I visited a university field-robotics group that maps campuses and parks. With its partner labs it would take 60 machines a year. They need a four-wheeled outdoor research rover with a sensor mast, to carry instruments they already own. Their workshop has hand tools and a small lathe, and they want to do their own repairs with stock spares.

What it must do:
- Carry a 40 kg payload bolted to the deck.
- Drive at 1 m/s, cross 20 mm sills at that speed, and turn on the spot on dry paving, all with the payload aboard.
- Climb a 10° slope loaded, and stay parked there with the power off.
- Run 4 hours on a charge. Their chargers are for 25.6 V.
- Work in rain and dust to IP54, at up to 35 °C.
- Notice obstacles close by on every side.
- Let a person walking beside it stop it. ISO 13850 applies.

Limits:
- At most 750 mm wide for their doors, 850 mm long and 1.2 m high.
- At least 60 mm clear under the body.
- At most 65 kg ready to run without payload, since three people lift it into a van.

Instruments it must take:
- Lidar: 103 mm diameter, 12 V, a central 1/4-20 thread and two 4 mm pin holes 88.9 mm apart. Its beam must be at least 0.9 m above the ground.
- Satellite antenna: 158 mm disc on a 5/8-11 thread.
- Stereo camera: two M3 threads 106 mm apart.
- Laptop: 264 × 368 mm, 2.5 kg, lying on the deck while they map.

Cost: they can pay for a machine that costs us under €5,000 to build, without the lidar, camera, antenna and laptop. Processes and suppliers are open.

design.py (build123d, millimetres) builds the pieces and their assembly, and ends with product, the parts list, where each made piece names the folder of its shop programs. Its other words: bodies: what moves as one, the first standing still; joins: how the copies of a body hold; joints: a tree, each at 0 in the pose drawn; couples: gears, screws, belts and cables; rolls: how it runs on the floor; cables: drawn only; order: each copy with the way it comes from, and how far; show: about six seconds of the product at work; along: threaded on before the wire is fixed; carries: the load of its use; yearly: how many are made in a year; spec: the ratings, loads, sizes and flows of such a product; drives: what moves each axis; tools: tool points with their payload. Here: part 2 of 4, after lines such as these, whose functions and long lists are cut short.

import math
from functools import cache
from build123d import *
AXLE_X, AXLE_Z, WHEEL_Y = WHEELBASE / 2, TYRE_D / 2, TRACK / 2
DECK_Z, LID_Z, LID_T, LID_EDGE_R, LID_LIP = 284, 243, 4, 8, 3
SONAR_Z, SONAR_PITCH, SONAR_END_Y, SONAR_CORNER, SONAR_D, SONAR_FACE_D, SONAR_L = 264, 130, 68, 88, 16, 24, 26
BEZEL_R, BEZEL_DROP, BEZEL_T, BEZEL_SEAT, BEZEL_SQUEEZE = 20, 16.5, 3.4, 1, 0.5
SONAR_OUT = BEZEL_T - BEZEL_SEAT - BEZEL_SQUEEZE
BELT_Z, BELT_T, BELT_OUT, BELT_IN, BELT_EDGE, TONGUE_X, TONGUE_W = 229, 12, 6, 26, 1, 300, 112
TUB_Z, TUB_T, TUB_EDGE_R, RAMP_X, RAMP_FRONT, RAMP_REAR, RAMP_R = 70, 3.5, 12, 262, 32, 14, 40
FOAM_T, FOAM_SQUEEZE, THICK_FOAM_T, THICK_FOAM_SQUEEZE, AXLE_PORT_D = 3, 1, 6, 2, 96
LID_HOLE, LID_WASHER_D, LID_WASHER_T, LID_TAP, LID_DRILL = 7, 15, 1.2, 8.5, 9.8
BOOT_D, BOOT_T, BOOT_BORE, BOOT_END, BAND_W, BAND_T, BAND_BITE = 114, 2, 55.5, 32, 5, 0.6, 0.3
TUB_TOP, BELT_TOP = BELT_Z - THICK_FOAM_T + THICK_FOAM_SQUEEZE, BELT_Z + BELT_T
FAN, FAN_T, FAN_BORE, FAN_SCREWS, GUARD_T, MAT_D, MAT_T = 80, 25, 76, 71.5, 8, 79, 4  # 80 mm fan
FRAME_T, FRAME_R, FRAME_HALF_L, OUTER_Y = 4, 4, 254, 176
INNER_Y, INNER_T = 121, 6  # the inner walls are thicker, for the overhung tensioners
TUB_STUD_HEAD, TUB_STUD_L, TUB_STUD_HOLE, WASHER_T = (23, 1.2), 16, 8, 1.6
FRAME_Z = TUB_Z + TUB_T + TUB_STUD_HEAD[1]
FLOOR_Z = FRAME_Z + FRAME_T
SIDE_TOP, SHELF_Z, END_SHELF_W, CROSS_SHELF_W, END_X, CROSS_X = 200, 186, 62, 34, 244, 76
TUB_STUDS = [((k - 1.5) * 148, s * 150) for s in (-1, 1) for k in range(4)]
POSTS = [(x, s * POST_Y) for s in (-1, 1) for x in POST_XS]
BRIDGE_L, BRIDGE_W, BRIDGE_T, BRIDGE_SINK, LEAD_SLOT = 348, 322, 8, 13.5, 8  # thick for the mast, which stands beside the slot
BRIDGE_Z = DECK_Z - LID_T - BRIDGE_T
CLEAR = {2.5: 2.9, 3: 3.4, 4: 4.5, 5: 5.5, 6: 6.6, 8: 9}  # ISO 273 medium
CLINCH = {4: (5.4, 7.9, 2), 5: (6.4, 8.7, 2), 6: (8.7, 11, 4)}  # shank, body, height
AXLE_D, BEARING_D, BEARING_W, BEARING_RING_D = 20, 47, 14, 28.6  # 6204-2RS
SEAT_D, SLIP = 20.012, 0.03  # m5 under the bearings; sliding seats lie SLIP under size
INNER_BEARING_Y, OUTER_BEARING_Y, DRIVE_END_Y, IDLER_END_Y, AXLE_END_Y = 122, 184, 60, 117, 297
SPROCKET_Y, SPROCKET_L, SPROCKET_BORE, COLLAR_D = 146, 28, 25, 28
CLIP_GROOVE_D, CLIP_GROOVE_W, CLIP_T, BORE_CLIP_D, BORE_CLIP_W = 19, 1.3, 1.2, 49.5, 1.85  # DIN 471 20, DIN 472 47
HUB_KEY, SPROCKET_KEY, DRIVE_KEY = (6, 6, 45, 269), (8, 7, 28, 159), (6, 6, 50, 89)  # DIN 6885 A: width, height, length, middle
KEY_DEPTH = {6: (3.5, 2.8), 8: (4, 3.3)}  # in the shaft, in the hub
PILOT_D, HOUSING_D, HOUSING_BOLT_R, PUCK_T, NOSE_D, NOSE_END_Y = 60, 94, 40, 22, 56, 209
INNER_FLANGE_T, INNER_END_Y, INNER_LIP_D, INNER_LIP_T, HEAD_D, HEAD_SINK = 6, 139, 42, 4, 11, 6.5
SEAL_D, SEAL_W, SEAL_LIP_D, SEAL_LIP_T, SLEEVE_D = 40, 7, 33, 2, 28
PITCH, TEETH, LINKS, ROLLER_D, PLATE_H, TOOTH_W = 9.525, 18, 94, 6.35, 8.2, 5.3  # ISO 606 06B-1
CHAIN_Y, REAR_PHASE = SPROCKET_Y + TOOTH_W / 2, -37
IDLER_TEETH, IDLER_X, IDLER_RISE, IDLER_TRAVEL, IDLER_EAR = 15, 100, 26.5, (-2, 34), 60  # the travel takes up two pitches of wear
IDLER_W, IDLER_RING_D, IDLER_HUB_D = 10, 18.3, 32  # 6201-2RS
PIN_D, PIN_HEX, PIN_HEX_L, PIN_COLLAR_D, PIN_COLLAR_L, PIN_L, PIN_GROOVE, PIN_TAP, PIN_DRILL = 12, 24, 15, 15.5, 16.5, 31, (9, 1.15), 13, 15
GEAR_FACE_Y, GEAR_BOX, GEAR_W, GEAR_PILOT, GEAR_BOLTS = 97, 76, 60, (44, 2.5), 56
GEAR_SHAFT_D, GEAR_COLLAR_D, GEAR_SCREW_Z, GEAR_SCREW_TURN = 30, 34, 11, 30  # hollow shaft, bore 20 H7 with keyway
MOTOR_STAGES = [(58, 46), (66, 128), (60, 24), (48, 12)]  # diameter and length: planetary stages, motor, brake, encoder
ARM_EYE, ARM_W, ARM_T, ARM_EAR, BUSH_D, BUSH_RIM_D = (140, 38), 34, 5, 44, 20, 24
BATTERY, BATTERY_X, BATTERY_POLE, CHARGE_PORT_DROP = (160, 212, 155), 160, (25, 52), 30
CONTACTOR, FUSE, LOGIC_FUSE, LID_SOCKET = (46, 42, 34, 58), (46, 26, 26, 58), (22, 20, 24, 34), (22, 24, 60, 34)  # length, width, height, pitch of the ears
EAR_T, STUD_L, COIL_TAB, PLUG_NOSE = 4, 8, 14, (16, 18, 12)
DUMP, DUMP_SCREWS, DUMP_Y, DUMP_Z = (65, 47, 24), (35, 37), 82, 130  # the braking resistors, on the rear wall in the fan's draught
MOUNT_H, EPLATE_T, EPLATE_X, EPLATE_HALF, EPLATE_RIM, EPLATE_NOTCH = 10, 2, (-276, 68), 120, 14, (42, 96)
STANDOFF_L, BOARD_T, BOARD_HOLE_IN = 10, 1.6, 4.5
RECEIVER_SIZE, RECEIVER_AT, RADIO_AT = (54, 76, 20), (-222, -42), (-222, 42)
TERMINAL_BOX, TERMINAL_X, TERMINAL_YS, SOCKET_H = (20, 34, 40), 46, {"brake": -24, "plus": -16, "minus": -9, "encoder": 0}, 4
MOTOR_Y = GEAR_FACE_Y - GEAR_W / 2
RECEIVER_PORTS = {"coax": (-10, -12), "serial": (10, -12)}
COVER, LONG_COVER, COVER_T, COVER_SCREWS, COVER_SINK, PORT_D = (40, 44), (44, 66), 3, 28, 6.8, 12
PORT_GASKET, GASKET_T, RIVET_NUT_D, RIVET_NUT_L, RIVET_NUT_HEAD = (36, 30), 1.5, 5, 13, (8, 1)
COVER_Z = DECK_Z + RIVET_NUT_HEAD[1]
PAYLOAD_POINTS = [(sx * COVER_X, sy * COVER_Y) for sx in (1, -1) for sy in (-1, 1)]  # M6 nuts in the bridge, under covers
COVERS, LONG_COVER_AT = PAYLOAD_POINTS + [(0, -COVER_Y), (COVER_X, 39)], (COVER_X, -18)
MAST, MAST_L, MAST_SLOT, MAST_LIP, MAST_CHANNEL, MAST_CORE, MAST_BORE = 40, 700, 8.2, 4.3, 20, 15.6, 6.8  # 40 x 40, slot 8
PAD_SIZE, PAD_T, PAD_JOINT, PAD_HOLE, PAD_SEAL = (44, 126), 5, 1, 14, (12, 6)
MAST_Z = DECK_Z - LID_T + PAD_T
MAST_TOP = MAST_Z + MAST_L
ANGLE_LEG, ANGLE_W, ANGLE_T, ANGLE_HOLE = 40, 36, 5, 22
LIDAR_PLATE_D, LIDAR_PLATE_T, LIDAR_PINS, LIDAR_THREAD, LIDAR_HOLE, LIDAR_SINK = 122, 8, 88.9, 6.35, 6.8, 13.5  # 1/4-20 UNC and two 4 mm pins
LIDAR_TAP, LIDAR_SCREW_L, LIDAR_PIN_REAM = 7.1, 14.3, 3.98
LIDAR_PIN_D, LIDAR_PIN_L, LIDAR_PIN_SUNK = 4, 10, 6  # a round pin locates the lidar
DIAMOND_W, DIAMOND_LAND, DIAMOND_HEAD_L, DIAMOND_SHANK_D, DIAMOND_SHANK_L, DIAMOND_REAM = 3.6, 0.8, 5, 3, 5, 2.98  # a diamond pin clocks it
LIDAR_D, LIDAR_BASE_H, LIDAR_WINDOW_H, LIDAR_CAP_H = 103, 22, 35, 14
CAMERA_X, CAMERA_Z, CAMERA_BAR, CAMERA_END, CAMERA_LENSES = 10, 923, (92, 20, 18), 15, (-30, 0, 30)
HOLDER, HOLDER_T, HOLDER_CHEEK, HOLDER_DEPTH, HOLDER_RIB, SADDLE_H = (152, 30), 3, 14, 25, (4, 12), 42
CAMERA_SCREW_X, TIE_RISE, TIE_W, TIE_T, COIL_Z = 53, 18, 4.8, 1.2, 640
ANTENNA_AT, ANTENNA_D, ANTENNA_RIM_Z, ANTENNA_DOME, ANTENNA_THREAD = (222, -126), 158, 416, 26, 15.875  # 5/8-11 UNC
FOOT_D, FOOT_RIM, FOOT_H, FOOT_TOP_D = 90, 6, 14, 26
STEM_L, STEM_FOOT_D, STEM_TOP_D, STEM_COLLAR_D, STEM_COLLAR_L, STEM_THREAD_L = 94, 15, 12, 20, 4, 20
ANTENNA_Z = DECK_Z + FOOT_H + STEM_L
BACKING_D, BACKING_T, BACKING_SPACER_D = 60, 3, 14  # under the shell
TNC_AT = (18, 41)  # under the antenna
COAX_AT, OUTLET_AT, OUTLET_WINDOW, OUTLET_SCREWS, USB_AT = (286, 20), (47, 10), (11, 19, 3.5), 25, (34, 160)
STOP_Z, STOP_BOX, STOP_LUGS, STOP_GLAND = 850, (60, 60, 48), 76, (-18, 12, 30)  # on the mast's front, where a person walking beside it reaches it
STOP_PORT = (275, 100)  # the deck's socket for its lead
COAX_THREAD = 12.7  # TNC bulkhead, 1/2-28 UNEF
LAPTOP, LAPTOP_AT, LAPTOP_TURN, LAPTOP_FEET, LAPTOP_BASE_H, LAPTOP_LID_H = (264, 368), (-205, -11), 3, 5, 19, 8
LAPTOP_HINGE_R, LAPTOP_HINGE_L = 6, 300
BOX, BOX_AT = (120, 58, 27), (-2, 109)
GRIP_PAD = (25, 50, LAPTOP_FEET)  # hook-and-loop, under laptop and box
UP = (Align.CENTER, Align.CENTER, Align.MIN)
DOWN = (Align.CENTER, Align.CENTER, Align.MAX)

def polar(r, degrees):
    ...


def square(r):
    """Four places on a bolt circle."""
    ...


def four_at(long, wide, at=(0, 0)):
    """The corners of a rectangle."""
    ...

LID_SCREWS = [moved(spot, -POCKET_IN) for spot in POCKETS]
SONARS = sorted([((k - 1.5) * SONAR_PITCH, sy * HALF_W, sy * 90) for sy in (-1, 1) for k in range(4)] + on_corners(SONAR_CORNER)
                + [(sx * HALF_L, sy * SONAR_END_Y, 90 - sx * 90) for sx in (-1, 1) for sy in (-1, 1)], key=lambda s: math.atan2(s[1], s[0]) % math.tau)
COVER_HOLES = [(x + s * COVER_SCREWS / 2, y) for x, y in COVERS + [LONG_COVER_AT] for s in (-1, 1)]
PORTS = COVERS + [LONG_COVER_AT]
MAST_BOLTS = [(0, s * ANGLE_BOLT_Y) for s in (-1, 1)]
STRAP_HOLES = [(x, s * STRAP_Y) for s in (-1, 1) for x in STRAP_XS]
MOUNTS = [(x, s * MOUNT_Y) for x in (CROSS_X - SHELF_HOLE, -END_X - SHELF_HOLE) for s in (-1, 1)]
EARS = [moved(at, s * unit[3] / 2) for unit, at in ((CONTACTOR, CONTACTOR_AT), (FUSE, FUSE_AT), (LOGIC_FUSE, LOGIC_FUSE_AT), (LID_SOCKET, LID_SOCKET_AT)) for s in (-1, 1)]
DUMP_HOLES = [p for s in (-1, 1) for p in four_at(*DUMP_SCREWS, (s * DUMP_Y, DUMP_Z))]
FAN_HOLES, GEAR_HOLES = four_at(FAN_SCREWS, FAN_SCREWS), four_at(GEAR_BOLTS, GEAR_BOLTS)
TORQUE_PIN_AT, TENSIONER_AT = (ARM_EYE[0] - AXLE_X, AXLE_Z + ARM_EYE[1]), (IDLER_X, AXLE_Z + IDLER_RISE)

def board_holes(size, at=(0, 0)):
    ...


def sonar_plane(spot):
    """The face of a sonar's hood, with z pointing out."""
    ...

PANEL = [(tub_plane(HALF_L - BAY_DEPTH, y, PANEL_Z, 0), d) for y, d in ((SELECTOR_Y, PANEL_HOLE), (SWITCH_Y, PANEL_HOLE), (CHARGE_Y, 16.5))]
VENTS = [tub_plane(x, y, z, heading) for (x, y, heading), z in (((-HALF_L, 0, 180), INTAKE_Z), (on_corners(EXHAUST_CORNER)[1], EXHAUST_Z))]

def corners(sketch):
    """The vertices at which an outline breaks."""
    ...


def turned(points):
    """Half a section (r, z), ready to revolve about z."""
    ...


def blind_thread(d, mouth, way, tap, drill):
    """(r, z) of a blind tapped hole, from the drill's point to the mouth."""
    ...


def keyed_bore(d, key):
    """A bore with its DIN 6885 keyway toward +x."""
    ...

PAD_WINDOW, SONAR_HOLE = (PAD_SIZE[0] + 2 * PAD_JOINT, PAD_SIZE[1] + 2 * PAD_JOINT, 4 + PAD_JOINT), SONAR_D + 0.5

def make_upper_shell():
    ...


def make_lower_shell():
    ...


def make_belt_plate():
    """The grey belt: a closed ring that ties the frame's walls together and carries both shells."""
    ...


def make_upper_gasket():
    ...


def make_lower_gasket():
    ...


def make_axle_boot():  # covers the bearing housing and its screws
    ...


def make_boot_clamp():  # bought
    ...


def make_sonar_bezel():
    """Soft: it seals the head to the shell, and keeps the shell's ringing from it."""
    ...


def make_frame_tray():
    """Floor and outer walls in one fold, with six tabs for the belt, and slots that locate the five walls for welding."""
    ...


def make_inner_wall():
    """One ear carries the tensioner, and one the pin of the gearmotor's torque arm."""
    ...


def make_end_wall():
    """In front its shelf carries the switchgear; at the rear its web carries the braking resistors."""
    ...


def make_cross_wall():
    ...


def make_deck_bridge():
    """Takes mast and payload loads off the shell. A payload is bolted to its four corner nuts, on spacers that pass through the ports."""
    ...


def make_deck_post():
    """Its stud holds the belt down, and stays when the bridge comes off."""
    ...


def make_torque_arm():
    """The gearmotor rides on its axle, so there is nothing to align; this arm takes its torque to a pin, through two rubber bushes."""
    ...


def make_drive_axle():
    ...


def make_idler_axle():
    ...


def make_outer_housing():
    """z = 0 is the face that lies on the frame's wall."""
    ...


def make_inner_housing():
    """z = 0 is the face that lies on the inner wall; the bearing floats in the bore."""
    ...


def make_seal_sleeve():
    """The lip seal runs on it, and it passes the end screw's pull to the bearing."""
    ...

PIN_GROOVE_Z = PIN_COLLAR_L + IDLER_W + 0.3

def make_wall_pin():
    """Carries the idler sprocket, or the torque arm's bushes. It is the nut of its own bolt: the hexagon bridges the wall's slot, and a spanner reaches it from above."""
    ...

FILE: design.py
# ================================================================ made pieces on the deck
def cover(size):
    with BuildPart() as plate:
        with BuildSketch():
            RectangleRounded(*size, 3)
        extrude(amount=COVER_T)
        with Locations(*[(s * COVER_SCREWS / 2, 0, COVER_T) for s in (-1, 1)]):
            CounterSinkHole(CLEAR[3] / 2, COVER_SINK / 2, counter_sink_angle=90)
    return plate.part


def make_port_cover():
    return cover(COVER)


def make_long_port_cover():
    return cover(LONG_COVER)


def make_port_gasket():
    with BuildPart() as gasket:
        with BuildSketch():
            RectangleRounded(*PORT_GASKET, 3)
            Circle(PORT_D / 2, mode=Mode.SUBTRACT)
            with GridLocations(COVER_SCREWS + 10, 0, 2, 1):
                SlotCenterToCenter(10, RIVET_NUT_HEAD[0] + 0.4, mode=Mode.SUBTRACT)  # the cover lands on the rivet nuts' heads
        extrude(amount=GASKET_T)
    return gasket.part


def make_mast_pad():
    """Stands on the bridge, through a window of the shell."""
    with BuildPart() as pad:
        with BuildSketch():
            RectangleRounded(*PAD_SIZE, 4)
            with Locations(*MAST_BOLTS):
                Circle(PAD_HOLE / 2, mode=Mode.SUBTRACT)  # room for the screws' seals
        extrude(amount=PAD_T)
    return pad.part


def make_pad_sealant():  # bought, and run into the joint round the pad
    with BuildPart() as bead:
        with BuildSketch():
            RectangleRounded(*PAD_WINDOW)
            RectangleRounded(*PAD_SIZE, 4, mode=Mode.SUBTRACT)
        extrude(amount=LID_T)
    return bead.part


def mast_section():
    half, mouth, wide, floor = MAST / 2, MAST_SLOT / 2, MAST_CHANNEL / 2, MAST_CORE / 2
    side = [(half + 1, mouth), (half - MAST_LIP, mouth), (half - MAST_LIP, wide), (wide + 3, wide), (floor, floor - 3)]
    with BuildSketch() as section:
        RectangleRounded(MAST, MAST, 3)
        with PolarLocations(0, 4):
            Polygon(*side, *[(x, -y) for x, y in side[::-1]], align=None, mode=Mode.SUBTRACT)
        fillet(corners(section.sketch_local), 0.6)
        with GridLocations(MAST - 10, MAST - 10, 2, 2):
            RectangleRounded(5.5, 5.5, 1.2, mode=Mode.SUBTRACT)
        Circle(MAST_BORE / 2, mode=Mode.SUBTRACT)
    return section.sketch


def make_mast():
    section = mast_section()
    with BuildPart() as mast:
        extrude(section, amount=MAST_L)
    return mast.part


LIDAR_PIN_HOLES = [(s * LIDAR_PINS / 2, 0) for s in (-1, 1)]
ROUND_PIN_AT, DIAMOND_PIN_AT = LIDAR_PIN_HOLES


def make_lidar_plate():
    with BuildPart() as plate:
        Cylinder(LIDAR_PLATE_D / 2, LIDAR_PLATE_T, align=UP)
        chamfer(plate.edges().filter_by(GeomType.CIRCLE), 0.5)
        with Locations(*MAST_BOLTS):
            Hole(6 / 2)  # M6
        with Locations(ROUND_PIN_AT):
            Hole(LIDAR_PIN_REAM / 2)  # tight on the 4 m6 pin
        with Locations(DIAMOND_PIN_AT):
            Hole(DIAMOND_REAM / 2)  # tight on the 3 m6 shank
        with Locations(Plane.YX):
            CounterSinkHole(LIDAR_HOLE / 2, LIDAR_SINK / 2, counter_sink_angle=82)  # 1/4-20 flat head
    return plate.part


def make_camera_holder():
    """z = 0 is the outer face of the front plate, and z runs toward the mast; x = 0 is the camera's middle."""
    with BuildPart() as holder:
        with BuildSketch():
            RectangleRounded(*HOLDER, 2)
            with Locations((-CAMERA_X, 0)):
                RectangleRounded(MAST, SADDLE_H, 2)
            with Locations(*[(x, 0) for x in CAMERA_LENSES]):
                Circle(6.5, mode=Mode.SUBTRACT)
            with Locations((-CAMERA_SCREW_X, 0), (CAMERA_SCREW_X, 0)):
                Circle(CLEAR[3] / 2, mode=Mode.SUBTRACT)
        extrude(amount=HOLDER_T)
        with BuildSketch():
            with GridLocations(HOLDER[0] - HOLDER_CHEEK, 0, 2, 1):
                RectangleRounded(HOLDER_CHEEK, HOLDER[1], 2)
            with GridLocations(0, HOLDER[1] - HOLDER_RIB[0], 1, 2):
                Rectangle(HOLDER[0] - HOLDER_CHEEK, HOLDER_RIB[0])  # ribs
        extrude(amount=HOLDER_RIB[1])
        saddles = [(-CAMERA_X, s * (SADDLE_H / 2 - 5)) for s in (-1, 1)]
        with BuildSketch():
            with Locations(*saddles):
                RectangleRounded(MAST, 10, 2)
        extrude(amount=HOLDER_DEPTH)
        with Locations(*[(x, y, HOLDER_DEPTH) for x, y in saddles]):
            Box(MAST_SLOT - 0.4, 10, 3, align=UP)  # tongues in the mast's slot
    return holder.part


def make_antenna_foot():
    section = turned([(CLEAR[8] / 2, 0), (FOOT_D / 2 - 0.5, 0), (FOOT_D / 2, 0.5), (FOOT_D / 2, FOOT_RIM - 1.5), (FOOT_D / 2 - 2, FOOT_RIM + 0.5), (FOOT_TOP_D / 2, FOOT_H), (CLEAR[8] / 2, FOOT_H)])
    with BuildPart() as foot:
        revolve(section, Axis.Z)
    return foot.part


def make_antenna_backing():  # spreads the antenna's load under the shell
    with BuildPart() as plate:
        Cylinder(BACKING_D / 2, BACKING_T, align=UP)
        Hole(8.4 / 2)
    return plate.part


def make_antenna_gasket():
    """The screw clamps steel and aluminium only; this foam presses the shell against the foot and seals its hole"""
    with BuildPart() as gasket:
        Cylinder(BACKING_D / 2, THICK_FOAM_T, align=UP)
        Hole(BACKING_SPACER_D / 2)
    return gasket.part


STEM_RELIEF, STEM_TAP, STEM_DRILL = (12.5, 4), 17, 22
STEM_NECK = STEM_L - STEM_COLLAR_L
STEM_SHANK = [(STEM_FOOT_D / 2, 0), (STEM_FOOT_D / 2, STEM_DRILL), (STEM_TOP_D / 2, STEM_NECK - 12), (STEM_TOP_D / 2, STEM_NECK - 4), (STEM_COLLAR_D / 2, STEM_NECK)]


def make_antenna_stem():
    thread, relief, end = ANTENNA_THREAD / 2, STEM_RELIEF[0] / 2, STEM_L + STEM_THREAD_L
    section = turned([*STEM_SHANK, (STEM_COLLAR_D / 2, STEM_L), (relief, STEM_L), (relief, STEM_L + STEM_RELIEF[1]), (thread, STEM_L + STEM_RELIEF[1]), (thread, end - 1.7),
                      (thread - 1.7, end), (0, end), *blind_thread(8, 0, 1, STEM_TAP, STEM_DRILL)])
    with BuildPart() as stem:
        revolve(section, Axis.Z)
    return stem.part


# ================================================================ bought: drive
def make_bearing_inner_ring():
    with BuildPart() as ring:
        Cylinder(BEARING_RING_D / 2, BEARING_W, align=UP)
        Hole(AXLE_D / 2)
    return ring.part


def make_bearing_outer_ring():
    with BuildPart() as ring:
        Cylinder(BEARING_D / 2, BEARING_W, align=UP)
        chamfer(ring.edges().filter_by(GeomType.CIRCLE), 0.3)
        Hole(BEARING_RING_D / 2 + 0.3)
    return ring.part


def circlip(outer, inner, t, gap):
    with BuildPart() as clip:
        with BuildSketch():
            Circle(outer / 2)
            Circle(inner / 2, mode=Mode.SUBTRACT)
            Rectangle(outer, gap, align=(Align.MIN, Align.CENTER), mode=Mode.SUBTRACT)
        extrude(amount=t)
    return clip.part


def make_lip_seal():
    lip, rim = SLEEVE_D / 2, SEAL_D / 2
    section = turned([(rim, 0), (rim, SEAL_W), (lip + 0.6, SEAL_W), (lip + 0.6, 3), (lip, 2), (lip + 1, 0.5), (lip + 2.5, 0.5), (lip + 2.5, SEAL_W - 2), (rim - 2, SEAL_W - 2), (rim - 2, 0)])
    with BuildPart() as seal:
        revolve(section, Axis.Z)
    return seal.part


def key(size, d):
    """A parallel key as it lies in a shaft of diameter d."""
    w, h, length, _ = size
    with BuildPart() as bar:
        with BuildSketch(Plane.YZ.offset(d / 2 - KEY_DEPTH[w][0])):
            SlotOverall(length, w, rotation=90)
        extrude(amount=h)
    return bar.part


SPROCKET_HUB_D, SPROCKET_SCREW_Z = 43, 18


def pitch_r(teeth):
    return PITCH / 2 / math.sin(math.pi / teeth)


def tooth_ring(teeth):
    """A sprocket's outline, with a roller's seat on +x."""
    with BuildSketch() as outline:
        Circle(pitch_r(teeth) + 2)
        with PolarLocations(pitch_r(teeth), teeth):
            Circle(ROLLER_D / 2 + 0.1, mode=Mode.SUBTRACT)
            Polygon((-1.4, -2.95), (3, -5), (3, 5), (-1.4, 2.95), align=None, mode=Mode.SUBTRACT)
    return outline.sketch


def make_sprocket():
    teeth, bore = tooth_ring(TEETH), keyed_bore(SPROCKET_BORE, SPROCKET_KEY[0])
    with BuildPart() as sprocket:
        extrude(teeth, amount=TOOTH_W)
        Cylinder(SPROCKET_HUB_D / 2, SPROCKET_L, align=UP)
        extrude(bore, amount=SPROCKET_L, mode=Mode.SUBTRACT)
        with Locations((0, 0, SPROCKET_SCREW_Z)):
            Cylinder(3, SPROCKET_HUB_D, rotation=(-90, 0, 0), align=UP, mode=Mode.SUBTRACT)
    return sprocket.part


def make_idler_sprocket():
    """With its bearing's outer ring; z = 0 is the plane of the teeth."""
    teeth = tooth_ring(IDLER_TEETH)
    with BuildPart() as sprocket:
        extrude(teeth, amount=TOOTH_W / 2, both=True)
        Cylinder(IDLER_HUB_D / 2, IDLER_W)
        Hole(IDLER_RING_D / 2 + 0.1)
    return sprocket.part


@cache
def chain_pins():
    """The pins' places: round the rear sprocket, over the idler, which lifts the run that is slack going forward, round the front one and back."""
    wheels = [(Vector(-AXLE_X, 0), TEETH), (Vector(IDLER_X, IDLER_RISE), IDLER_TEETH), (Vector(AXLE_X, 0), TEETH)]
    pairs = list(zip(wheels, wheels[1:] + wheels[:1]))
    leaves = [math.degrees(math.atan2((b - a).Y, (b - a).X) + math.acos((pitch_r(m) - pitch_r(k)) / (b - a).length)) for (a, m), (b, k) in pairs]
    rim = lambda wheel, degrees: wheel[0] + Vector(polar(pitch_r(wheel[1]), degrees))
    arc = lambda wheel, start, wrap: (wrap / 360 * wheel[1] * PITCH, lambda f: rim(wheel, start - wrap * f))
    line = lambda p, q: ((q - p).length, lambda f: p + (q - p) * f)
    legs = [leg for (a, b), meets, off in zip(pairs, leaves[-1:] + leaves, leaves) for leg in (arc(a, meets, (meets - off) % 360), line(rim(a, off), rim(b, off)))]
    pins, step = [], sum(length for length, _ in legs) / LINKS
    for k in range(LINKS):
        s = (k + (leaves[-1] - REAR_PHASE) * TEETH / 360 % 1) * step
        for length, leg in legs:
            if s < length:
                pins.append(leg(s / length))
                break
            s -= length
    return pins


def seated(x, rise, heading, teeth):
    """The angle at which a sprocket has a roller's seat, nearest to a heading."""
    centre = Vector(x, rise)
    pin = min(chain_pins(), key=lambda p: (p - centre - Vector(polar(pitch_r(teeth), heading))).length) - centre
    return math.degrees(math.atan2(pin.Y, pin.X))


def make_chain():
    """z = 0 is the plane of the teeth."""
    pins = chain_pins()
    links = [Location((a + b) / 2, math.degrees(math.atan2((b - a).Y, (b - a).X))) for a, b in zip(pins, pins[1:] + pins[:1])]
    with BuildPart() as chain:
        with BuildSketch():
            with Locations(*pins):
                Circle(ROLLER_D / 2)
        extrude(amount=3, both=True)
        for plates, inside, t, high in ((links[::2], 2.86, 1.3, PLATE_H), (links[1::2], 4.16, 1.1, PLATE_H - 0.4)):
            with BuildSketch(Plane.XY.offset(inside), Plane.XY.offset(-inside - t)):
                with Locations(*plates):
                    SlotCenterToCenter(PITCH, high)
            extrude(amount=t)
    return chain.part


def make_arm_bush():
    """One from each side of the torque arm's eye; z = 0 lies on the arm."""
    with BuildPart() as bush:
        Cylinder(BUSH_RIM_D / 2, (IDLER_W - ARM_T) / 2, align=UP)
        Cylinder(BUSH_D / 2, ARM_T / 2, align=DOWN)
        Hole(PIN_D / 2 - 0.1)
    return bush.part


MOTOR_ENDS = [GEAR_BOX / 2 + sum(length for _, length in MOTOR_STAGES[:k + 1]) for k in range(len(MOTOR_STAGES))]


def make_gearmotor_case():
    """z = 0 is the mounting face; the motor lies along +x."""
    with BuildPart() as case:
        with BuildSketch():
            RectangleRounded(GEAR_BOX, GEAR_BOX, 8)
        extrude(amount=-GEAR_W)
        chamfer(case.edges().group_by(Axis.Z)[0], 3)
        Cylinder(GEAR_PILOT[0] / 2, GEAR_PILOT[1], align=UP)
        for (d, length), end in zip(MOTOR_STAGES, MOTOR_ENDS):
            with BuildSketch(Plane.YZ.offset(end - length)):
                with Locations((0, -GEAR_W / 2)):
                    Circle(d / 2)
            extrude(amount=length)
        Hole(GEAR_SHAFT_D / 2 + 0.05)
        with Locations(*GEAR_HOLES):
            Hole(3, 15)
    return case.part


def make_terminal_box():
    """Part of the gearmotor: keyed sockets for motor, brake, and encoder with thermistor. z = 0 is the motor's axis, and y runs outward."""
    long, wide, high = TERMINAL_BOX
    with BuildPart() as box:
        with BuildSketch():
            with Locations((0, 5 - wide / 2)):
                RectangleRounded(long, wide, 2)
        extrude(amount=high)
        Cylinder(MOTOR_STAGES[2][0] / 2, 2 * long, rotation=(0, 90, 0), mode=Mode.SUBTRACT)
        with Locations(*[(0, y, high) for y in TERMINAL_YS.values()]):
            Box(8, 6, SOCKET_H, align=UP)
    return box.part


def make_gearmotor_output():
    """The hollow shaft: it slides onto the axle as far as the circlip."""
    bore, tube, collar, start, end = AXLE_D / 2, GEAR_SHAFT_D / 2, GEAR_COLLAR_D / 2, GEAR_PILOT[1] + 0.1, INNER_BEARING_Y - CLIP_T - GEAR_FACE_Y
    section = turned([(bore, -GEAR_W), (tube, -GEAR_W), (tube, start), (collar, start), (collar, end - 1), (collar - 1, end), (bore + 0.5, end), (bore, end - 0.5)])
    keyway = keyed_bore(AXLE_D, DRIVE_KEY[0])
    with BuildPart() as shaft:
        revolve(section, Axis.Z)
        extrude(keyway, amount=GEAR_W, both=True, mode=Mode.SUBTRACT)
        with Locations(Location((0, 0, GEAR_SCREW_Z), (0, 0, GEAR_SCREW_TURN))):
            Cylinder(3, GEAR_COLLAR_D, rotation=(-90, 0, 0), align=UP, mode=Mode.SUBTRACT)
    return shaft.part


# ================================================================ bought: electrics
def make_battery():
    with BuildPart() as pack:
        Box(*BATTERY, align=UP)
        fillet(pack.edges(), 4)
        with Locations(*[(BATTERY_POLE[0], s * BATTERY_POLE[1], BATTERY[2]) for s in (-1, 1)]):
            Cylinder(9, 4, align=UP)
            Cylinder(3, 12, align=UP)
        with Locations((BATTERY[0] / 2, 0, BATTERY[2] - CHARGE_PORT_DROP)):
            Box(6, 18, 10)  # charge port
    return pack.part


def eared_unit(unit, stud_d=0, coil=False):
    """A housing on two ears, with two terminal studs on top."""
    long, wide, high, pitch = unit
    with BuildPart() as housing:
        with BuildSketch():
            SlotCenterToCenter(pitch, 12)
            with GridLocations(pitch, 0, 2, 1):
                Circle(CLEAR[4] / 2, mode=Mode.SUBTRACT)
        extrude(amount=EAR_T)
        with BuildSketch():
            RectangleRounded(long, wide, 3)
        extrude(amount=high)
        if stud_d:
            with Locations((-long / 4, 0, high), (long / 4, 0, high)):
                Cylinder(stud_d / 2, STUD_L, align=UP)
        if coil:
            with Locations((0, COIL_TAB, high)):
                Box(10, 6, 2, align=UP)
    return housing.part


def make_lid_socket():
    """Its insert floats, so that the shell's plug finds it unseen."""
    housing = eared_unit(LID_SOCKET)
    with BuildPart() as socket:
        add(housing)
        with Locations((0, 0, LID_SOCKET[2])):
            Box(PLUG_NOSE[0] + 0.2, PLUG_NOSE[1] + 0.2, PLUG_NOSE[2], align=DOWN, mode=Mode.SUBTRACT)
    return socket.part


def make_lid_plug():
    """z = 0 is the foot, which is bonded under the deck."""
    reach = DECK_Z - LID_T - SHELF_Z - LID_SOCKET[2] - 2
    with BuildPart() as plug_body:
        with BuildSketch():
            RectangleRounded(*LID_SOCKET[:2], 3)
        extrude(amount=-reach)
        with Locations((0, 0, -reach)):
            Box(*PLUG_NOSE, align=DOWN)
        chamfer(plug_body.edges().group_by(Axis.Z)[0], 2.5)
        with BuildSketch():
            RectangleRounded(LID_SOCKET[0] + 12, LID_SOCKET[1] + 12, 6)
        extrude(amount=-2)
    return plug_body.part


def make_braking_resistor():
    long, wide, high = DUMP
    with BuildPart() as resistor:
        with BuildSketch():
            Rectangle(long, wide)
            with Locations(*four_at(*DUMP_SCREWS)):
                Circle(CLEAR[4] / 2, mode=Mode.SUBTRACT)
        extrude(amount=EAR_T)
        Box(long, 26, high, align=UP)
        with Locations(*[(0, y, high) for y in (-9, -5, 5, 9)]):
            Box(long, 2, 3, align=DOWN, mode=Mode.SUBTRACT)  # fins
    return resistor.part


def make_fan():
    with BuildPart() as fan:
        with BuildSketch():
            RectangleRounded(FAN, FAN, 4)
            Circle(FAN_BORE / 2, mode=Mode.SUBTRACT)
            with Locations(*FAN_HOLES):
                Circle(CLEAR[4] / 2, mode=Mode.SUBTRACT)
        extrude(amount=FAN_T)
        with Locations((0, 0, FAN_T)):
            Cylinder(16, FAN_T - 1, align=DOWN)
            with PolarLocations(0, 2, angular_range=180):
                Box(FAN_BORE + 2, 3, 3, align=DOWN)  # struts
        with Locations((0, 0, 11)):
            with PolarLocations(24, 7):
                Box(24, 16, 1.2, rotation=(45, 0, 0))  # blades
    return fan.part


def make_filter_guard():
    """Louvres that shed rain, over the recess for a filter mat."""
    with BuildPart() as guard:
        with BuildSketch():
            RectangleRounded(FAN + 4, FAN + 4, 5)
            with Locations(*FAN_HOLES):
                Circle(CLEAR[4] / 2, mode=Mode.SUBTRACT)
        extrude(amount=GUARD_T)
        Cylinder(MAT_D / 2, MAT_T, align=UP, mode=Mode.SUBTRACT)
        for y in range(-30, 31, 6):
            with Locations((0, y, GUARD_T - 2)):
                Box(2 * math.sqrt((FAN_BORE / 2) ** 2 - (abs(y) + 4) ** 2), 3, GUARD_T + 1, rotation=(45, 0, 0), mode=Mode.SUBTRACT)
    return guard.part


def make_stop_box():
    """z = 0 lies on the mast, and y is up; the lead leaves by a gland, beside the lower lug's screw."""
    aside, long, out = STOP_GLAND
    with BuildPart() as box:
        with BuildSketch():
            SlotCenterToCenter(STOP_LUGS, 16, rotation=90)
            with GridLocations(0, STOP_LUGS, 1, 2):
                Circle(CLEAR[6] / 2, mode=Mode.SUBTRACT)
        extrude(amount=ANGLE_T)
        with BuildSketch():
            RectangleRounded(*STOP_BOX[:2], 4)
        extrude(amount=STOP_BOX[2])
        with Locations((aside, -STOP_BOX[1] / 2, out)):
            Cylinder(6, long, rotation=(90, 0, 0), align=UP)
    return box.part


def make_stop_button():
    """Part of the stop station; z = 0 is the face of its box."""
    with BuildPart() as button:
        Cylinder(15, 6, align=UP)
        Cylinder(8, 14, align=UP)
        with Locations((0, 0, 14)):
            Cylinder(20, 11, align=UP)
        fillet(button.edges().group_by(Axis.Z)[-1], 7)
    return button.part


def make_selector():
    """Turned to push, it cuts the drives and lifts both brakes."""
    with BuildPart() as selector:
        Cylinder(11, 18, align=DOWN)
        Cylinder(9.5, 36, align=DOWN)
        Cylinder(14.5, 8, align=UP)
        Box(6, 22, 22, align=UP)
    return selector.part


def make_main_switch():
    with BuildPart() as switch:
        with Locations((0, 0, -TUB_T)):
            Cylinder(19, 26, align=DOWN)
            Cylinder(11, 13, align=UP)
            Box(5, 17, 24, align=UP)
        with Locations((-10, 0, -TUB_T - 26), (10, 0, -TUB_T - 26)):
            Cylinder(3, STUD_L, align=DOWN)
    return switch.part


def make_panel_nut():
    with BuildPart() as nut:
        with BuildSketch():
            RegularPolygon(27 / 2, 6, major_radius=False)
            Circle(11, mode=Mode.SUBTRACT)
        extrude(amount=5)
    return nut.part


def make_charge_socket():
    with BuildPart() as socket:
        Cylinder(8, 16, align=DOWN)
        Cylinder(6, 24, align=DOWN)
        Cylinder(10.5, 2, align=UP)
        Cylinder(9.5, 10, align=UP)  # its cap
        chamfer(socket.edges().group_by(Axis.Z)[-1], 1)
    return socket.part


def make_rubber_mount():
    with BuildPart() as mount:
        Cylinder(7.5, MOUNT_H, align=UP)
        Cylinder(2, 8, align=DOWN)
        with Locations((0, 0, MOUNT_H)):
            Hole(2, 7)
    return mount.part


def receiver_module(aerial):
    """A cased module on its board, with an aerial or its socket, and a plug."""
    l, w, h = RECEIVER_SIZE
    with BuildPart() as receiver:
        with BuildSketch():
            RectangleRounded(l, w, 3)
            with Locations(*board_holes(RECEIVER_SIZE)):
                Circle(3.2 / 2, mode=Mode.SUBTRACT)
        extrude(amount=BOARD_T)
        with BuildSketch():
            RectangleRounded(l - 2, w - 20, 3)
        extrude(amount=h)
        with Locations((*RECEIVER_PORTS["coax"], h)):
            Cylinder(3.2, aerial, align=UP)
        with Locations((*RECEIVER_PORTS["serial"], h)):
            Box(6, 12, SOCKET_H, align=UP)
    return receiver.part


def make_sonar():
    with BuildPart() as sonar:
        Cylinder(SONAR_FACE_D / 2, 2.5, align=UP)
        chamfer(sonar.edges().group_by(Axis.Z)[-1], 0.6)
        Cylinder(SONAR_D / 2, SONAR_L - 5, align=DOWN)
        Box(11, 6, SONAR_L, align=DOWN)  # bus in and out
        with Locations((0, 0, 2.5)):
            Hole(8, 0.5)
    return sonar.part


def make_coax_socket():
    with BuildPart() as socket:
        Cylinder(COAX_THREAD / 2, 14, align=DOWN)
        Cylinder(10, 5, align=UP)
        Cylinder(5.5, 26, align=UP)
        with Locations((0, 0, 26)):
            Cone(5.5, 3.5, 22, align=UP)
    return socket.part


def make_power_outlet():
    with BuildPart() as outlet:
        with BuildSketch():
            RectangleRounded(16, 34, 3)
            with GridLocations(0, OUTLET_SCREWS, 1, 2):
                Circle(CLEAR[2.5] / 2, mode=Mode.SUBTRACT)
        extrude(amount=3)
        with BuildSketch(Plane.XY.offset(-13)):
            RectangleRounded(OUTLET_WINDOW[0] - 1, OUTLET_WINDOW[1] - 1, 3)
        extrude(amount=24)
    return outlet.part


def make_sealed_socket():
    """With the sealed plug of a stock lead screwed onto it."""
    with BuildPart() as socket:
        Cylinder(8, 14, align=DOWN)
        Cylinder(6, 22, align=DOWN)
        with BuildSketch():
            RegularPolygon(19 / 2, 6, major_radius=False)
        extrude(amount=3.5)
        Cylinder(7.6, 5.5, align=UP)
        with Locations((0, 0, 5.5)):
            Cylinder(10.6, 13.5, align=UP)
        with Locations((0, 0, 19)):
            Cone(10.6, 4, 6, align=UP)
    return socket.part


# ================================================================ bought: mast and payload
def make_corner_bracket():
    """The corner lies along x at the origin; the legs run along +y and +z."""
    with BuildPart() as bracket:
        with BuildSketch(Plane.YZ):
            Polygon((0, 0), (ANGLE_LEG, 0), (ANGLE_LEG, ANGLE_T), (ANGLE_T, ANGLE_LEG), (0, ANGLE_LEG), align=None)
        extrude(amount=ANGLE_W / 2, both=True)
        with Locations((0, ANGLE_T, ANGLE_T)):
            Box(ANGLE_W - 7, ANGLE_LEG, ANGLE_LEG, align=(Align.CENTER, Align.MIN, Align.MIN), mode=Mode.SUBTRACT)
        with Locations((0, ANGLE_HOLE, ANGLE_T), Location((0, ANGLE_T, ANGLE_HOLE), (-90, 0, 0))):
            Hole(CLEAR[6] / 2, ANGLE_T)
    return bracket.part


def make_slot_nut():
    """z = 0 bears under the slot's lips."""
    with BuildPart() as nut:
        with BuildSketch(Plane.XZ):
            Polygon((-3.9, 1.5), (-3.9, 0), (-8, 0), (-8, -3), (-5, -6), (5, -6), (8, -3), (8, 0), (3.9, 0), (3.9, 1.5), align=None)
        extrude(amount=10, both=True)
        Hole(3)
    return nut.part


def make_diamond_pin():
    """z = 0 is its shoulder. The lands of its head face along y, across the line of the two pins, so that it may stand 0.13 off the lidar's hole along that line."""
    r = LIDAR_PIN_D / 2
    tip = math.sqrt(r ** 2 - (DIAMOND_LAND / 2) ** 2) / (1 - DIAMOND_LAND / DIAMOND_W)
    with BuildPart() as pin:
        Cylinder(r, DIAMOND_HEAD_L, align=UP)
        Cylinder(DIAMOND_SHANK_D / 2, DIAMOND_SHANK_L, align=DOWN)
        chamfer([*pin.edges().group_by(Axis.Z)[0], *pin.edges().group_by(Axis.Z)[-1]], 0.4)
        with BuildSketch():
            Circle(LIDAR_PIN_D)
            Polygon((DIAMOND_W / 2, 0), (0, tip), (-DIAMOND_W / 2, 0), (0, -tip), align=None, mode=Mode.SUBTRACT)
        extrude(amount=DIAMOND_HEAD_L, mode=Mode.SUBTRACT)
    return pin.part


def make_lidar_base():
    r = LIDAR_D / 2
    with BuildPart() as base:
        Cylinder(r, LIDAR_BASE_H, align=UP)
        chamfer(base.edges().filter_by(GeomType.CIRCLE), 0.8)
        with Locations((0, 0, LIDAR_BASE_H)):
            Cylinder(5, 30, align=UP)  # the rotor's spindle
        with Locations((1 - r, 0, LIDAR_BASE_H / 2)):
            Cylinder(5.5, 9, rotation=(0, -90, 0), align=UP)
        with Locations(Plane.YX):
            Hole(LIDAR_THREAD / 2, LIDAR_TAP)
        with Locations(*LIDAR_PIN_HOLES):
            Cylinder(2.03, 5.5, align=UP, mode=Mode.SUBTRACT)
    return base.part


def make_lidar_window():
    with BuildPart() as window:
        Cylinder(LIDAR_D / 2 - 0.8, LIDAR_WINDOW_H, align=UP)
        Hole(LIDAR_D / 2 - 3)
    return window.part


def make_lidar_cap():
    with BuildPart() as cap:
        Cylinder(LIDAR_D / 2, LIDAR_CAP_H, align=UP)
        fillet(cap.edges().group_by(Axis.Z)[-1], 2.5)
        Cylinder(LIDAR_D / 2 - 3, LIDAR_CAP_H - 3, align=UP, mode=Mode.SUBTRACT)
    return cap.part


def make_lidar_rotor():
    with BuildPart() as rotor:
        Cylinder(LIDAR_D / 2 - 6, LIDAR_WINDOW_H + 6, align=UP)
        Cylinder(5.05, 30, align=UP, mode=Mode.SUBTRACT)
        with Locations((LIDAR_D / 2 - 6, -14, LIDAR_WINDOW_H / 2), (LIDAR_D / 2 - 6, 14, LIDAR_WINDOW_H / 2)):
            Cylinder(11, 24, rotation=(0, 90, 0), mode=Mode.SUBTRACT)  # emitter and receiver lenses
    return rotor.part


def make_camera():
    with BuildPart() as camera:
        Box(*CAMERA_BAR, align=UP)
        fillet(camera.edges().filter_by(Axis.X), 3)
        with Locations(*[(x, 0) for x in CAMERA_LENSES]):
            Cylinder(5, 1.5, align=UP, mode=Mode.SUBTRACT)
    return camera.part


def make_camera_end():
    with BuildPart() as end:
        Box(CAMERA_END, CAMERA_BAR[1] - 4, CAMERA_BAR[2] - 3, align=UP)
        fillet(end.edges().filter_by(Axis.X), 3)
        with Locations((CAMERA_SCREW_X - (CAMERA_BAR[0] + CAMERA_END) / 2, 0)):
            Cylinder(1.5, 7, align=UP, mode=Mode.SUBTRACT)
    return end.part


def cable_tie(girth, lock, tail, rise):
    """A tie drawn round the corners in girth; its tail leaves the lock along x and climbs by rise degrees."""
    side = math.copysign(1, tail)
    with BuildPart() as tie:
        with BuildSketch():
            Polygon(*girth, align=None)
            offset(amount=TIE_T)
            Polygon(*girth, align=None, mode=Mode.SUBTRACT)
        extrude(amount=TIE_W / 2, both=True)
        with Locations((side * (MAST / 2 + 3), lock, 0)):
            Box(6, 6, 7)
            Box(abs(tail), TIE_T, 2.5, rotation=(0, -side * rise, 0), align=(Align.MIN if tail > 0 else Align.MAX, Align.CENTER, Align.CENTER))
    return tie.part


CAMERA_GIRTH = [(-MAST / 2, -MAST / 2), (MAST / 2, -MAST / 2), (MAST / 2, MAST / 2 + HOLDER_DEPTH), (-MAST / 2, MAST / 2 + HOLDER_DEPTH)]
COIL_GIRTH = [(MAST / 2, MAST / 2), (-MAST / 2, MAST / 2), (-MAST / 2, 0), (-29, -29), (-27, -35), (22, -54), (33, -53), (39, -41)]
ANTENNA_BOWL = ANTENNA_RIM_Z - ANTENNA_Z


def make_antenna_base():
    r = ANTENNA_D / 2
    section = turned([(ANTENNA_THREAD / 2, 0), (16, 0), (18, 7), (r - 12, ANTENNA_BOWL - 8), (r, ANTENNA_BOWL - 3), (r, ANTENNA_BOWL + 1), (0, ANTENNA_BOWL + 1),
                      (0, STEM_THREAD_L + 2), (ANTENNA_THREAD / 2, STEM_THREAD_L + 2)])
    with BuildPart() as base:
        revolve(section, Axis.Z)
        with Locations(TNC_AT):
            Cylinder(6, ANTENNA_BOWL - 6, align=UP)  # TNC socket
    return base.part


def make_antenna_dome():
    r = ANTENNA_D / 2 - 1.5
    with BuildPart() as dome:
        with BuildSketch(Plane.XZ):
            with BuildLine():
                Spline((r, 0), (r - 9, 0.36 * ANTENNA_DOME), (r / 2, 0.82 * ANTENNA_DOME), (0, ANTENNA_DOME), tangents=((-0.3, 1), (-1, 0)))
                Polyline((0, ANTENNA_DOME), (0, 0), (r, 0))
            make_face()
        revolve(axis=Axis.Z)
    return dome.part


def make_laptop_base():
    l, w = LAPTOP
    with BuildPart() as base:
        with BuildSketch(Plane.XY.offset(LAPTOP_FEET)):
            RectangleRounded(l, w, 14)
        extrude(amount=LAPTOP_BASE_H - 2)
        chamfer(base.edges().group_by(Axis.Z)[0], 5)
        with BuildSketch(Plane.XY.offset(LAPTOP_FEET + LAPTOP_BASE_H - 2)):
            RectangleRounded(l - 8, w - 8, 10)  # keyboard deck
        extrude(amount=2)
        with Locations((LAPTOP_HINGE_R - l / 2, 0, LAPTOP_FEET + LAPTOP_BASE_H)):
            Box(2 * LAPTOP_HINGE_R + 2, LAPTOP_HINGE_L + 2, 2 * LAPTOP_HINGE_R + 1, mode=Mode.SUBTRACT)  # room for the hinge
        with GridLocations(l - 84, w - 180, 2, 2):
            Cylinder(8, LAPTOP_FEET, align=UP)
        for x, wide, high in ((-58, 17, 6), (20, 125, 1), (108, 6, 5), (120, 5, 5)):
            with Locations((x, -w / 2, LAPTOP_FEET + 11)):
                Box(wide, 8, high, mode=Mode.SUBTRACT)  # sockets and the drive's slot
    return base.part


def laptop_panel_outline():
    with BuildSketch() as outline:
        with Locations((5, 0)):
            RectangleRounded(LAPTOP[0] - 16, LAPTOP[1] - 8, 10)
    return outline.sketch


def make_laptop_lid():
    panel = laptop_panel_outline()
    with BuildPart() as lid:
        with BuildSketch():
            RectangleRounded(*LAPTOP, 14)
        extrude(amount=LAPTOP_LID_H)
        fillet(lid.edges().group_by(Axis.Z)[-1], 2.5)
        with Locations((LAPTOP_HINGE_R + 0.5 - LAPTOP[0] / 2, 0, 0)):
            Cylinder(LAPTOP_HINGE_R, LAPTOP_HINGE_L, rotation=(90, 0, 0))
        with BuildSketch(Plane.XY.offset(LAPTOP_LID_H)):
            add(panel)
            with Locations((LAPTOP_HINGE_R - LAPTOP[0] / 2, 0)):
                Rectangle(1, LAPTOP[1] - 14)  # the seam of the hinge's cover
        extrude(amount=-1, mode=Mode.SUBTRACT)
    return lid.part

def make_laptop_panel():
    panel = laptop_panel_outline()
    with BuildPart() as back:
        extrude(panel, amount=1.5)
    return back.part


def make_grip_pad():
    """Both halves, pressed together"""
    with BuildPart() as pad:
        Box(*GRIP_PAD, align=UP)
    return pad.part


def make_interface_box():
    with BuildPart() as box:
        with BuildSketch():
            RectangleRounded(*BOX[:2], 6)
        extrude(amount=BOX[2])
        fillet(box.edges().group_by(Axis.Z)[-1], 3)
        with BuildSketch(Plane.XY.offset(BOX[2] - 8)):
            Rectangle(BOX[0] + 2, BOX[1] + 2)
            RectangleRounded(BOX[0] - 2, BOX[1] - 2, 5, mode=Mode.SUBTRACT)
        extrude(amount=1, mode=Mode.SUBTRACT)  # the lid's seam
    return box.part


# ================================================================ bought: fasteners
SOCKET_HEAD = {3: (5.5, 2.5), 4: (7, 3), 5: (8.5, 4), 6: (10, 5), 8: (13, 6)}  # head, key
BUTTON_HEAD = {2.5: (4.7, 1.5, 1.5), 3: (5.7, 1.65, 2), 4: (7.6, 2.2, 2.5), 5: (9.5, 2.75, 3), 6: (10.5, 3.3, 4)}  # head, height, key


def screw(head, d, length, top, key_af):
    """A shank under a turned head (r, z), with a hexagon socket."""
    section = turned([(0, -length), (0.4 * d, -length), (d / 2, 0.1 * d - length), *head, (0, top)])
    with BuildPart() as bolt:
        revolve(section, Axis.Z)
        with BuildSketch(Plane.XY.offset(top)):
            RegularPolygon(key_af / 2, 6, major_radius=False)
        extrude(amount=-0.55 * key_af, mode=Mode.SUBTRACT)
    return bolt.part


def cap_screw(d, length):
    r, key_af = SOCKET_HEAD[d][0] / 2, SOCKET_HEAD[d][1]
    return screw([(d / 2, 0), (r, 0), (r, 0.9 * d), (0.9 * r, d)], d, length, d, key_af)


def button_screw(d, length):
    head, h, key_af = BUTTON_HEAD[d]
    return screw([(d / 2, 0), (head / 2, 0), (head / 2, 0.15 * h), (0.45 * head, 0.4 * h), (0.36 * head, 0.75 * h), (0.64 * key_af, h)], d, length, h, key_af)


def make_lid_screw():
    """M5 x 14, with its captive washer; z = 0 is the washer's underside."""
    (head, h, key_af), t = BUTTON_HEAD[5], LID_WASHER_T
    return screw([(2.5, 0), (LID_WASHER_D / 2, 0), (LID_WASHER_D / 2, t), (head / 2, t), (0.45 * head, t + 0.4 * h), (0.36 * head, t + 0.75 * h), (0.64 * key_af, t + h)], 5, 14 - t, t + h, key_af)


def sunk_screw(d, length, head=None, angle=90):
    r = (head or 2.24 * d) / 2
    return screw([(d / 2, (d / 2 - r) / math.tan(math.radians(angle / 2))), (r, 0)], d, length, 0, round(d * 2 / 3))


def set_screw(d, length):
    return screw([(d / 2, 0)], d, length, 0, d / 2)


def make_square_neck_bolt():
    """ISO 8678 M8 x 16: the neck lies in the wall's slot, and keeps the bolt from turning."""
    with BuildPart() as bolt:
        Cylinder(9, 4, align=UP)
        fillet(bolt.edges().group_by(Axis.Z)[-1], 3.4)
        Box(8.4, 8.4, 3, align=DOWN)
        Cylinder(4, 16, align=DOWN)
    return bolt.part


def make_bonding_stud():
    with BuildPart() as stud:
        Cylinder(TUB_STUD_HEAD[0] / 2, TUB_STUD_HEAD[1], align=DOWN)
        Cylinder(3, TUB_STUD_L, align=UP)
        chamfer(stud.edges().group_by(Axis.Z)[-1], 0.6)
    return stud.part


def make_rivet_nut():
    """Closed at its foot. The bulge that setting raises under the shell is left off"""
    head, h = RIVET_NUT_HEAD
    with BuildPart() as insert:
        Cylinder(head / 2, h, align=UP)
        Cylinder(RIVET_NUT_D / 2, RIVET_NUT_L, align=DOWN)
        with Locations((0, 0, h)):
            CounterBoreHole(3 / 2, 3.8 / 2, h + LID_T, h + RIVET_NUT_L - 2)
    return insert.part


def nut(d, af, h, collar=0):
    with BuildPart() as part:
        with BuildSketch():
            RegularPolygon(af / 2, 6, major_radius=False)
        extrude(amount=h)
        Cylinder(0.47 * af, h + collar, align=UP)
        Hole(d / 2)
    return part.part


def ring(bore, d, h):
    with BuildPart() as part:
        Cylinder(d / 2, h, align=UP)
        if bore:
            Hole(bore / 2)
    return part.part


def clinch_nut(d):
    shank, body, h = CLINCH[d]
    with BuildPart() as part:
        Cylinder(body / 2, h, align=UP)
        Cylinder(shank / 2, 0.9, align=DOWN)
        Hole(d / 2)
    return part.part


# ================================================================ places
FRONT_PHASE, IDLER_PHASE = seated(AXLE_X, 0, 5, TEETH), seated(IDLER_X, IDLER_RISE, 85, IDLER_TEETH)
WHEELS = [(-AXLE_X, -1, REAR_PHASE), (-AXLE_X, 1, REAR_PHASE + 240), (AXLE_X, -1, FRONT_PHASE), (AXLE_X, 1, FRONT_PHASE)]  # x, side, angle of key and valve
DRIVEN, CHAINED = WHEELS[:2], WHEELS[2:]
WHEEL_NAMES = ["right rear wheel", "left rear wheel", "right front wheel", "left front wheel"]
SIDES = (-1, 1)
FLIP = Rot(180, 0, 0)


def facing(x, side, y, z=AXLE_Z, angle=0):
    """A place at y from the middle plane, with z pointing outward."""
    along, up = polar(1, angle)
    return Plane((x, side * y, z), x_dir=(along, 0, up), z_dir=(0, side, 0)).location


def fixed(y, wheels=WHEELS):
    return [facing(x, side, y) for x, side, _ in wheels]


def turning(y, wheels=WHEELS):
    return [facing(x, side, y, angle=angle) for x, side, angle in wheels]


def around(places, points):
    return [place * Pos(x, y) for place in places for x, y in points]


def flat(points, z):
    return [Pos(x, y, z) for x, y in points]


def both_sides(at, y, angle=0):
    return [facing(at[0], side, y, at[1], angle) for side in SIDES]


def upright(x, y, z, t):
    """A flat piece, t thick, that stands along each side from y outward, with its x forward."""
    return [Plane((x, side * y + t * (side > 0), z), x_dir=(1, 0, 0), z_dir=(0, -1, 0)).location for side in SIDES]


def radial(places, r, z):
    """Set screws along +y of each place, with their top at r."""
    return [place * Pos(0, r, z) * Rot(-90, 0, 0) for place in places]


def on_shelf(at):
    return Location((*at[:2], SHELF_Z), (0, 0, at[2]))


def on_rear_wall(y, z, out=0):
    return Plane((-END_X - FRAME_T - out, y, z), x_dir=(0, 1, 0), z_dir=(-1, 0, 0)).location


BOLTS = square(HOUSING_BOLT_R)
BOOTS = [Plane((x, side * OUTER_Y, AXLE_Z), x_dir=(-side, 0, 0), z_dir=(0, side, 0)).location for x, side, _ in WHEELS]
SONAR_PLACES = [sonar_plane(spot).location for spot in SONARS]
SELECTOR, SWITCH, CHARGE = (plane.location for plane, _ in PANEL)
INTAKE, EXHAUST = (plane.location for plane in VENTS)
FAN_PLACE = INTAKE * Pos(0, 0, -TUB_T) * FLIP
WALL_PINS = both_sides(TENSIONER_AT, INNER_Y + INNER_T) + [p * FLIP for p in both_sides(TORQUE_PIN_AT, INNER_Y)]
GEAR_SCREWS = [p * Rot(0, 0, GEAR_SCREW_TURN) for p in turning(GEAR_FACE_Y, DRIVEN)]
ANGLES = [Plane((0, s * MAST / 2, z), x_dir=(s * up, 0, 0), z_dir=(0, 0, up)).location for z, up in ((MAST_Z, 1), (MAST_TOP, -1)) for s in SIDES]
SLOT_SEATS = [p * Pos(0, ANGLE_T, ANGLE_HOLE) * Rot(-90, 0, 0) for p in ANGLES]
PLATE_SEATS = [p * Pos(0, ANGLE_HOLE, ANGLE_T) for p in ANGLES]
STOP_PLACE = Plane((MAST / 2, 0, STOP_Z), x_dir=(0, 1, 0), z_dir=(1, 0, 0)).location
STOP_SEATS = [STOP_PLACE * Pos(0, s * STOP_LUGS / 2, ANGLE_T) for s in SIDES]
CAMERA = Plane((CAMERA_X, MAST / 2 + HOLDER_DEPTH, CAMERA_Z), x_dir=(1, 0, 0), z_dir=(0, -1, 0)).location
LAPTOP_PLACE = Pos(*LAPTOP_AT, DECK_Z) * Rot(0, 0, LAPTOP_TURN)
LAPTOP_LID_Z = LAPTOP_FEET + LAPTOP_BASE_H
GRIP_PADS = around([LAPTOP_PLACE], [(0, s * LAPTOP[1] / 6) for s in SIDES]) + flat([(BOX_AT[0] + s * BOX[0] / 3, BOX_AT[1]) for s in SIDES], DECK_Z)
CLINCH_M6 = ([p * FLIP for p in around(fixed(OUTER_Y - FRAME_T), BOLTS)] + [p * FLIP for p in flat(POSTS, BELT_Z - FRAME_T)]
             + around(fixed(INNER_Y + INNER_T), BOLTS) + [p * FLIP for p in flat(MAST_BOLTS + PAYLOAD_POINTS, BRIDGE_Z)])
CLINCH_M4 = [p * FLIP for p in flat(MOUNTS + EARS, SHELF_Z - FRAME_T)] + [on_rear_wall(y, z, -FRAME_T) * FLIP for y, z in DUMP_HOLES]
M16_NUTS = [p * Pos(0, 0, -LID_T) * FLIP for p in [*SONAR_PLACES, Pos(*USB_AT, DECK_Z)]] + [CHARGE * Pos(0, 0, -TUB_T) * FLIP, Pos(*STOP_PORT, DECK_Z - LID_T) * FLIP]


def copies(places, piece):
    return [place * piece for place in places]


if __name__ == "__main__":
    lock_nut = nut(6, 10, 5.2, 1.8)
    assembly = Compound(children=[
        Pos(0, 0, FRAME_Z) * make_frame_tray(),  # Frame tray-1
        *copies(upright(0, INNER_Y, FLOOR_Z, INNER_T), make_inner_wall()),  # Inner wall
        *copies([Rot(0, 0, a) * Pos(END_X, 0, FLOOR_Z) for a in (0, 180)], make_end_wall()),  # End wall
        Pos(CROSS_X, 0, FLOOR_Z) * Rot(0, 0, 180) * make_cross_wall(),  # Cross wall-1
        *copies(CLINCH_M6, clinch_nut(6)),  # Clinch nut M6
        *copies([p * FLIP for p in flat(STRAP_HOLES, SHELF_Z - FRAME_T)], clinch_nut(5)),  # Clinch nut M5
        *copies(CLINCH_M4, clinch_nut(4)),  # Clinch nut M4
        Pos() * make_lower_shell(),  # Lower shell-1
        *copies(flat(TUB_STUDS, FRAME_Z), make_bonding_stud()),  # Tub stud
        *copies(flat(TUB_STUDS, FLOOR_Z), ring(6.4, 18, WASHER_T)),  # Tub washer
        *copies(flat(TUB_STUDS, FLOOR_Z + WASHER_T), lock_nut),  # Tub nut
        *copies([INTAKE, EXHAUST], make_filter_guard()),  # Filter guard
        *copies([INTAKE, EXHAUST], ring(0, MAT_D, MAT_T)),  # Filter mat
        FAN_PLACE * make_fan(),  # Fan-1
        *copies(around([INTAKE * Pos(0, 0, GUARD_T)], FAN_HOLES), button_screw(4, 45)),  # Fan screw
        *copies(around([EXHAUST * Pos(0, 0, GUARD_T)], FAN_HOLES), button_screw(4, 20)),  # Guard screw
        *copies([p * FLIP for p in around([INTAKE * Pos(0, 0, -TUB_T - FAN_T), EXHAUST * Pos(0, 0, -TUB_T)], FAN_HOLES)], nut(4, 7, 3.2, 1.8)),  # Guard nut
        *copies(BOOTS, make_axle_boot()),  # Axle boot
        *copies([p * Pos(0, 0, BOOT_END - BAND_W - 1) for p in BOOTS], make_boot_clamp()),  # Boot clamp
        Pos(0, 0, BELT_Z - THICK_FOAM_T) * make_lower_gasket(),  # Lower gasket-1
        Pos(0, 0, BELT_Z) * make_belt_plate(),  # Belt plate-1
        Pos(0, 0, BELT_TOP) * make_upper_gasket(),  # Upper gasket-1
        *copies(flat(POSTS, BELT_TOP), make_deck_post()),  # Deck post
        Pos(0, 0, BRIDGE_Z) * make_deck_bridge(),  # Deck bridge-1
        *copies(flat(POSTS, BRIDGE_Z + BRIDGE_T), sunk_screw(6, 16)),  # Bridge screw
        Pos() * make_upper_shell(),  # Upper shell-1
        *copies(flat(LID_SCREWS, BELT_TOP), ring(5.3, LID_WASHER_D, LID_Z - BELT_TOP)),  # Lid stop ring
        *copies(flat(LID_SCREWS, LID_Z + LID_T), make_lid_screw()),  # Lid screw
        *copies([p * Pos(0, 0, -BEZEL_SQUEEZE) for p in SONAR_PLACES], make_sonar_bezel()),  # Sonar bezel
        *copies([p * Pos(0, 0, SONAR_OUT) for p in SONAR_PLACES], make_sonar()),  # Ultrasonic sensor
        *copies(M16_NUTS, nut(16, 24, 8)),  # Nut M16
        *copies(flat(COVER_HOLES, DECK_Z), make_rivet_nut()),  # Rivet nut
        *copies(flat(PORTS, COVER_Z - GASKET_T), make_port_gasket()),  # Port gasket
        *copies(flat(COVERS, COVER_Z), make_port_cover()),  # Port cover
        Pos(*LONG_COVER_AT, COVER_Z) * make_long_port_cover(),  # Long port cover-1
        *copies(flat(COVER_HOLES, COVER_Z + COVER_T), sunk_screw(3, 12)),  # Cover screw

        *copies(fixed(INNER_Y), make_inner_housing()),  # Inner housing
        *copies([p * FLIP for p in around(fixed(INNER_Y - INNER_FLANGE_T), BOLTS)], cap_screw(6, 16)),  # Inner housing screw
        *copies(fixed(OUTER_Y), make_outer_housing()),  # Outer housing
        *copies(around(fixed(OUTER_Y + PUCK_T - HEAD_SINK), BOLTS), cap_screw(6, 25)),  # Outer housing screw
        *copies(fixed(OUTER_BEARING_Y) + fixed(INNER_BEARING_Y), make_bearing_outer_ring()),  # Bearing outer ring
        *copies(turning(OUTER_BEARING_Y) + turning(INNER_BEARING_Y), make_bearing_inner_ring()),  # Bearing inner ring
        *copies(fixed(OUTER_BEARING_Y - 1.75), circlip(BORE_CLIP_D, 41, 1.75, 8)),  # Bore circlip
        *copies(turning(INNER_BEARING_Y - CLIP_T), circlip(24.2, CLIP_GROOVE_D, CLIP_T, 3)),  # Axle circlip
        *copies(fixed(NOSE_END_Y - SEAL_LIP_T - SEAL_W), make_lip_seal()),  # Lip seal
        *copies(turning(0, DRIVEN), make_drive_axle()),  # Drive axle
        *copies(turning(0, CHAINED), make_idler_axle()),  # Idler axle
        *copies(turning(HUB_KEY[3]), key(HUB_KEY, AXLE_D)),  # Hub key
        *copies(turning(SPROCKET_KEY[3]), key(SPROCKET_KEY, SPROCKET_BORE)),  # Sprocket key
        *copies(turning(DRIVE_KEY[3], DRIVEN), key(DRIVE_KEY, AXLE_D)),  # Drive key
        *copies(turning(SPROCKET_Y), make_sprocket()),  # Sprocket
        *copies(radial(turning(SPROCKET_Y), (SPROCKET_BORE - SLIP) / 2 + 8, SPROCKET_SCREW_Z), set_screw(6, 8)),  # Sprocket set screw
        *copies(turning(OUTER_BEARING_Y + BEARING_W), make_seal_sleeve()),  # Seal sleeve
        *copies([Pos(0, s * CHAIN_Y, AXLE_Z) * Rot(90, 0, 0) for s in SIDES], make_chain()),  # Chain
        *copies(WALL_PINS, make_wall_pin()),  # Wall pin
        *copies([p * Pos(0, 0, PIN_GROOVE_Z) for p in WALL_PINS], circlip(18.5, PIN_GROOVE[0], 1.1, 7.5)),  # Pin clip
        *copies([p * Pos(0, 0, -INNER_T) * FLIP for p in WALL_PINS], make_square_neck_bolt()),  # Pin bolt
        *copies(both_sides(TENSIONER_AT, CHAIN_Y, IDLER_PHASE), make_idler_sprocket()),  # Idler sprocket
        *copies(both_sides(TENSIONER_AT, CHAIN_Y - IDLER_W / 2), ring(PIN_D, IDLER_RING_D, IDLER_W)),  # Idler inner ring
        *copies(fixed(GEAR_FACE_Y, DRIVEN), make_gearmotor_case()),  # Gearmotor
        *copies([Location((TERMINAL_X, s * MOTOR_Y, AXLE_Z), (0, 0, 90 - 90 * s)) for s in SIDES], make_terminal_box()),  # Terminal box
        *copies(turning(GEAR_FACE_Y, DRIVEN), make_gearmotor_output()),  # Gearmotor output
        *copies(radial(GEAR_SCREWS, (AXLE_D - SLIP) / 2 + 8, GEAR_SCREW_Z), set_screw(6, 8)),  # Output set screw
        *copies(upright(-AXLE_X, GEAR_FACE_Y, AXLE_Z, ARM_T), make_torque_arm()),  # Torque arm
        *copies(around(fixed(GEAR_FACE_Y + ARM_T, DRIVEN), GEAR_HOLES), button_screw(6, 16)),  # Gearmotor screw
        *copies(both_sides(TORQUE_PIN_AT, GEAR_FACE_Y + ARM_T) + [p * FLIP for p in both_sides(TORQUE_PIN_AT, GEAR_FACE_Y)], make_arm_bush()),  # Arm bush
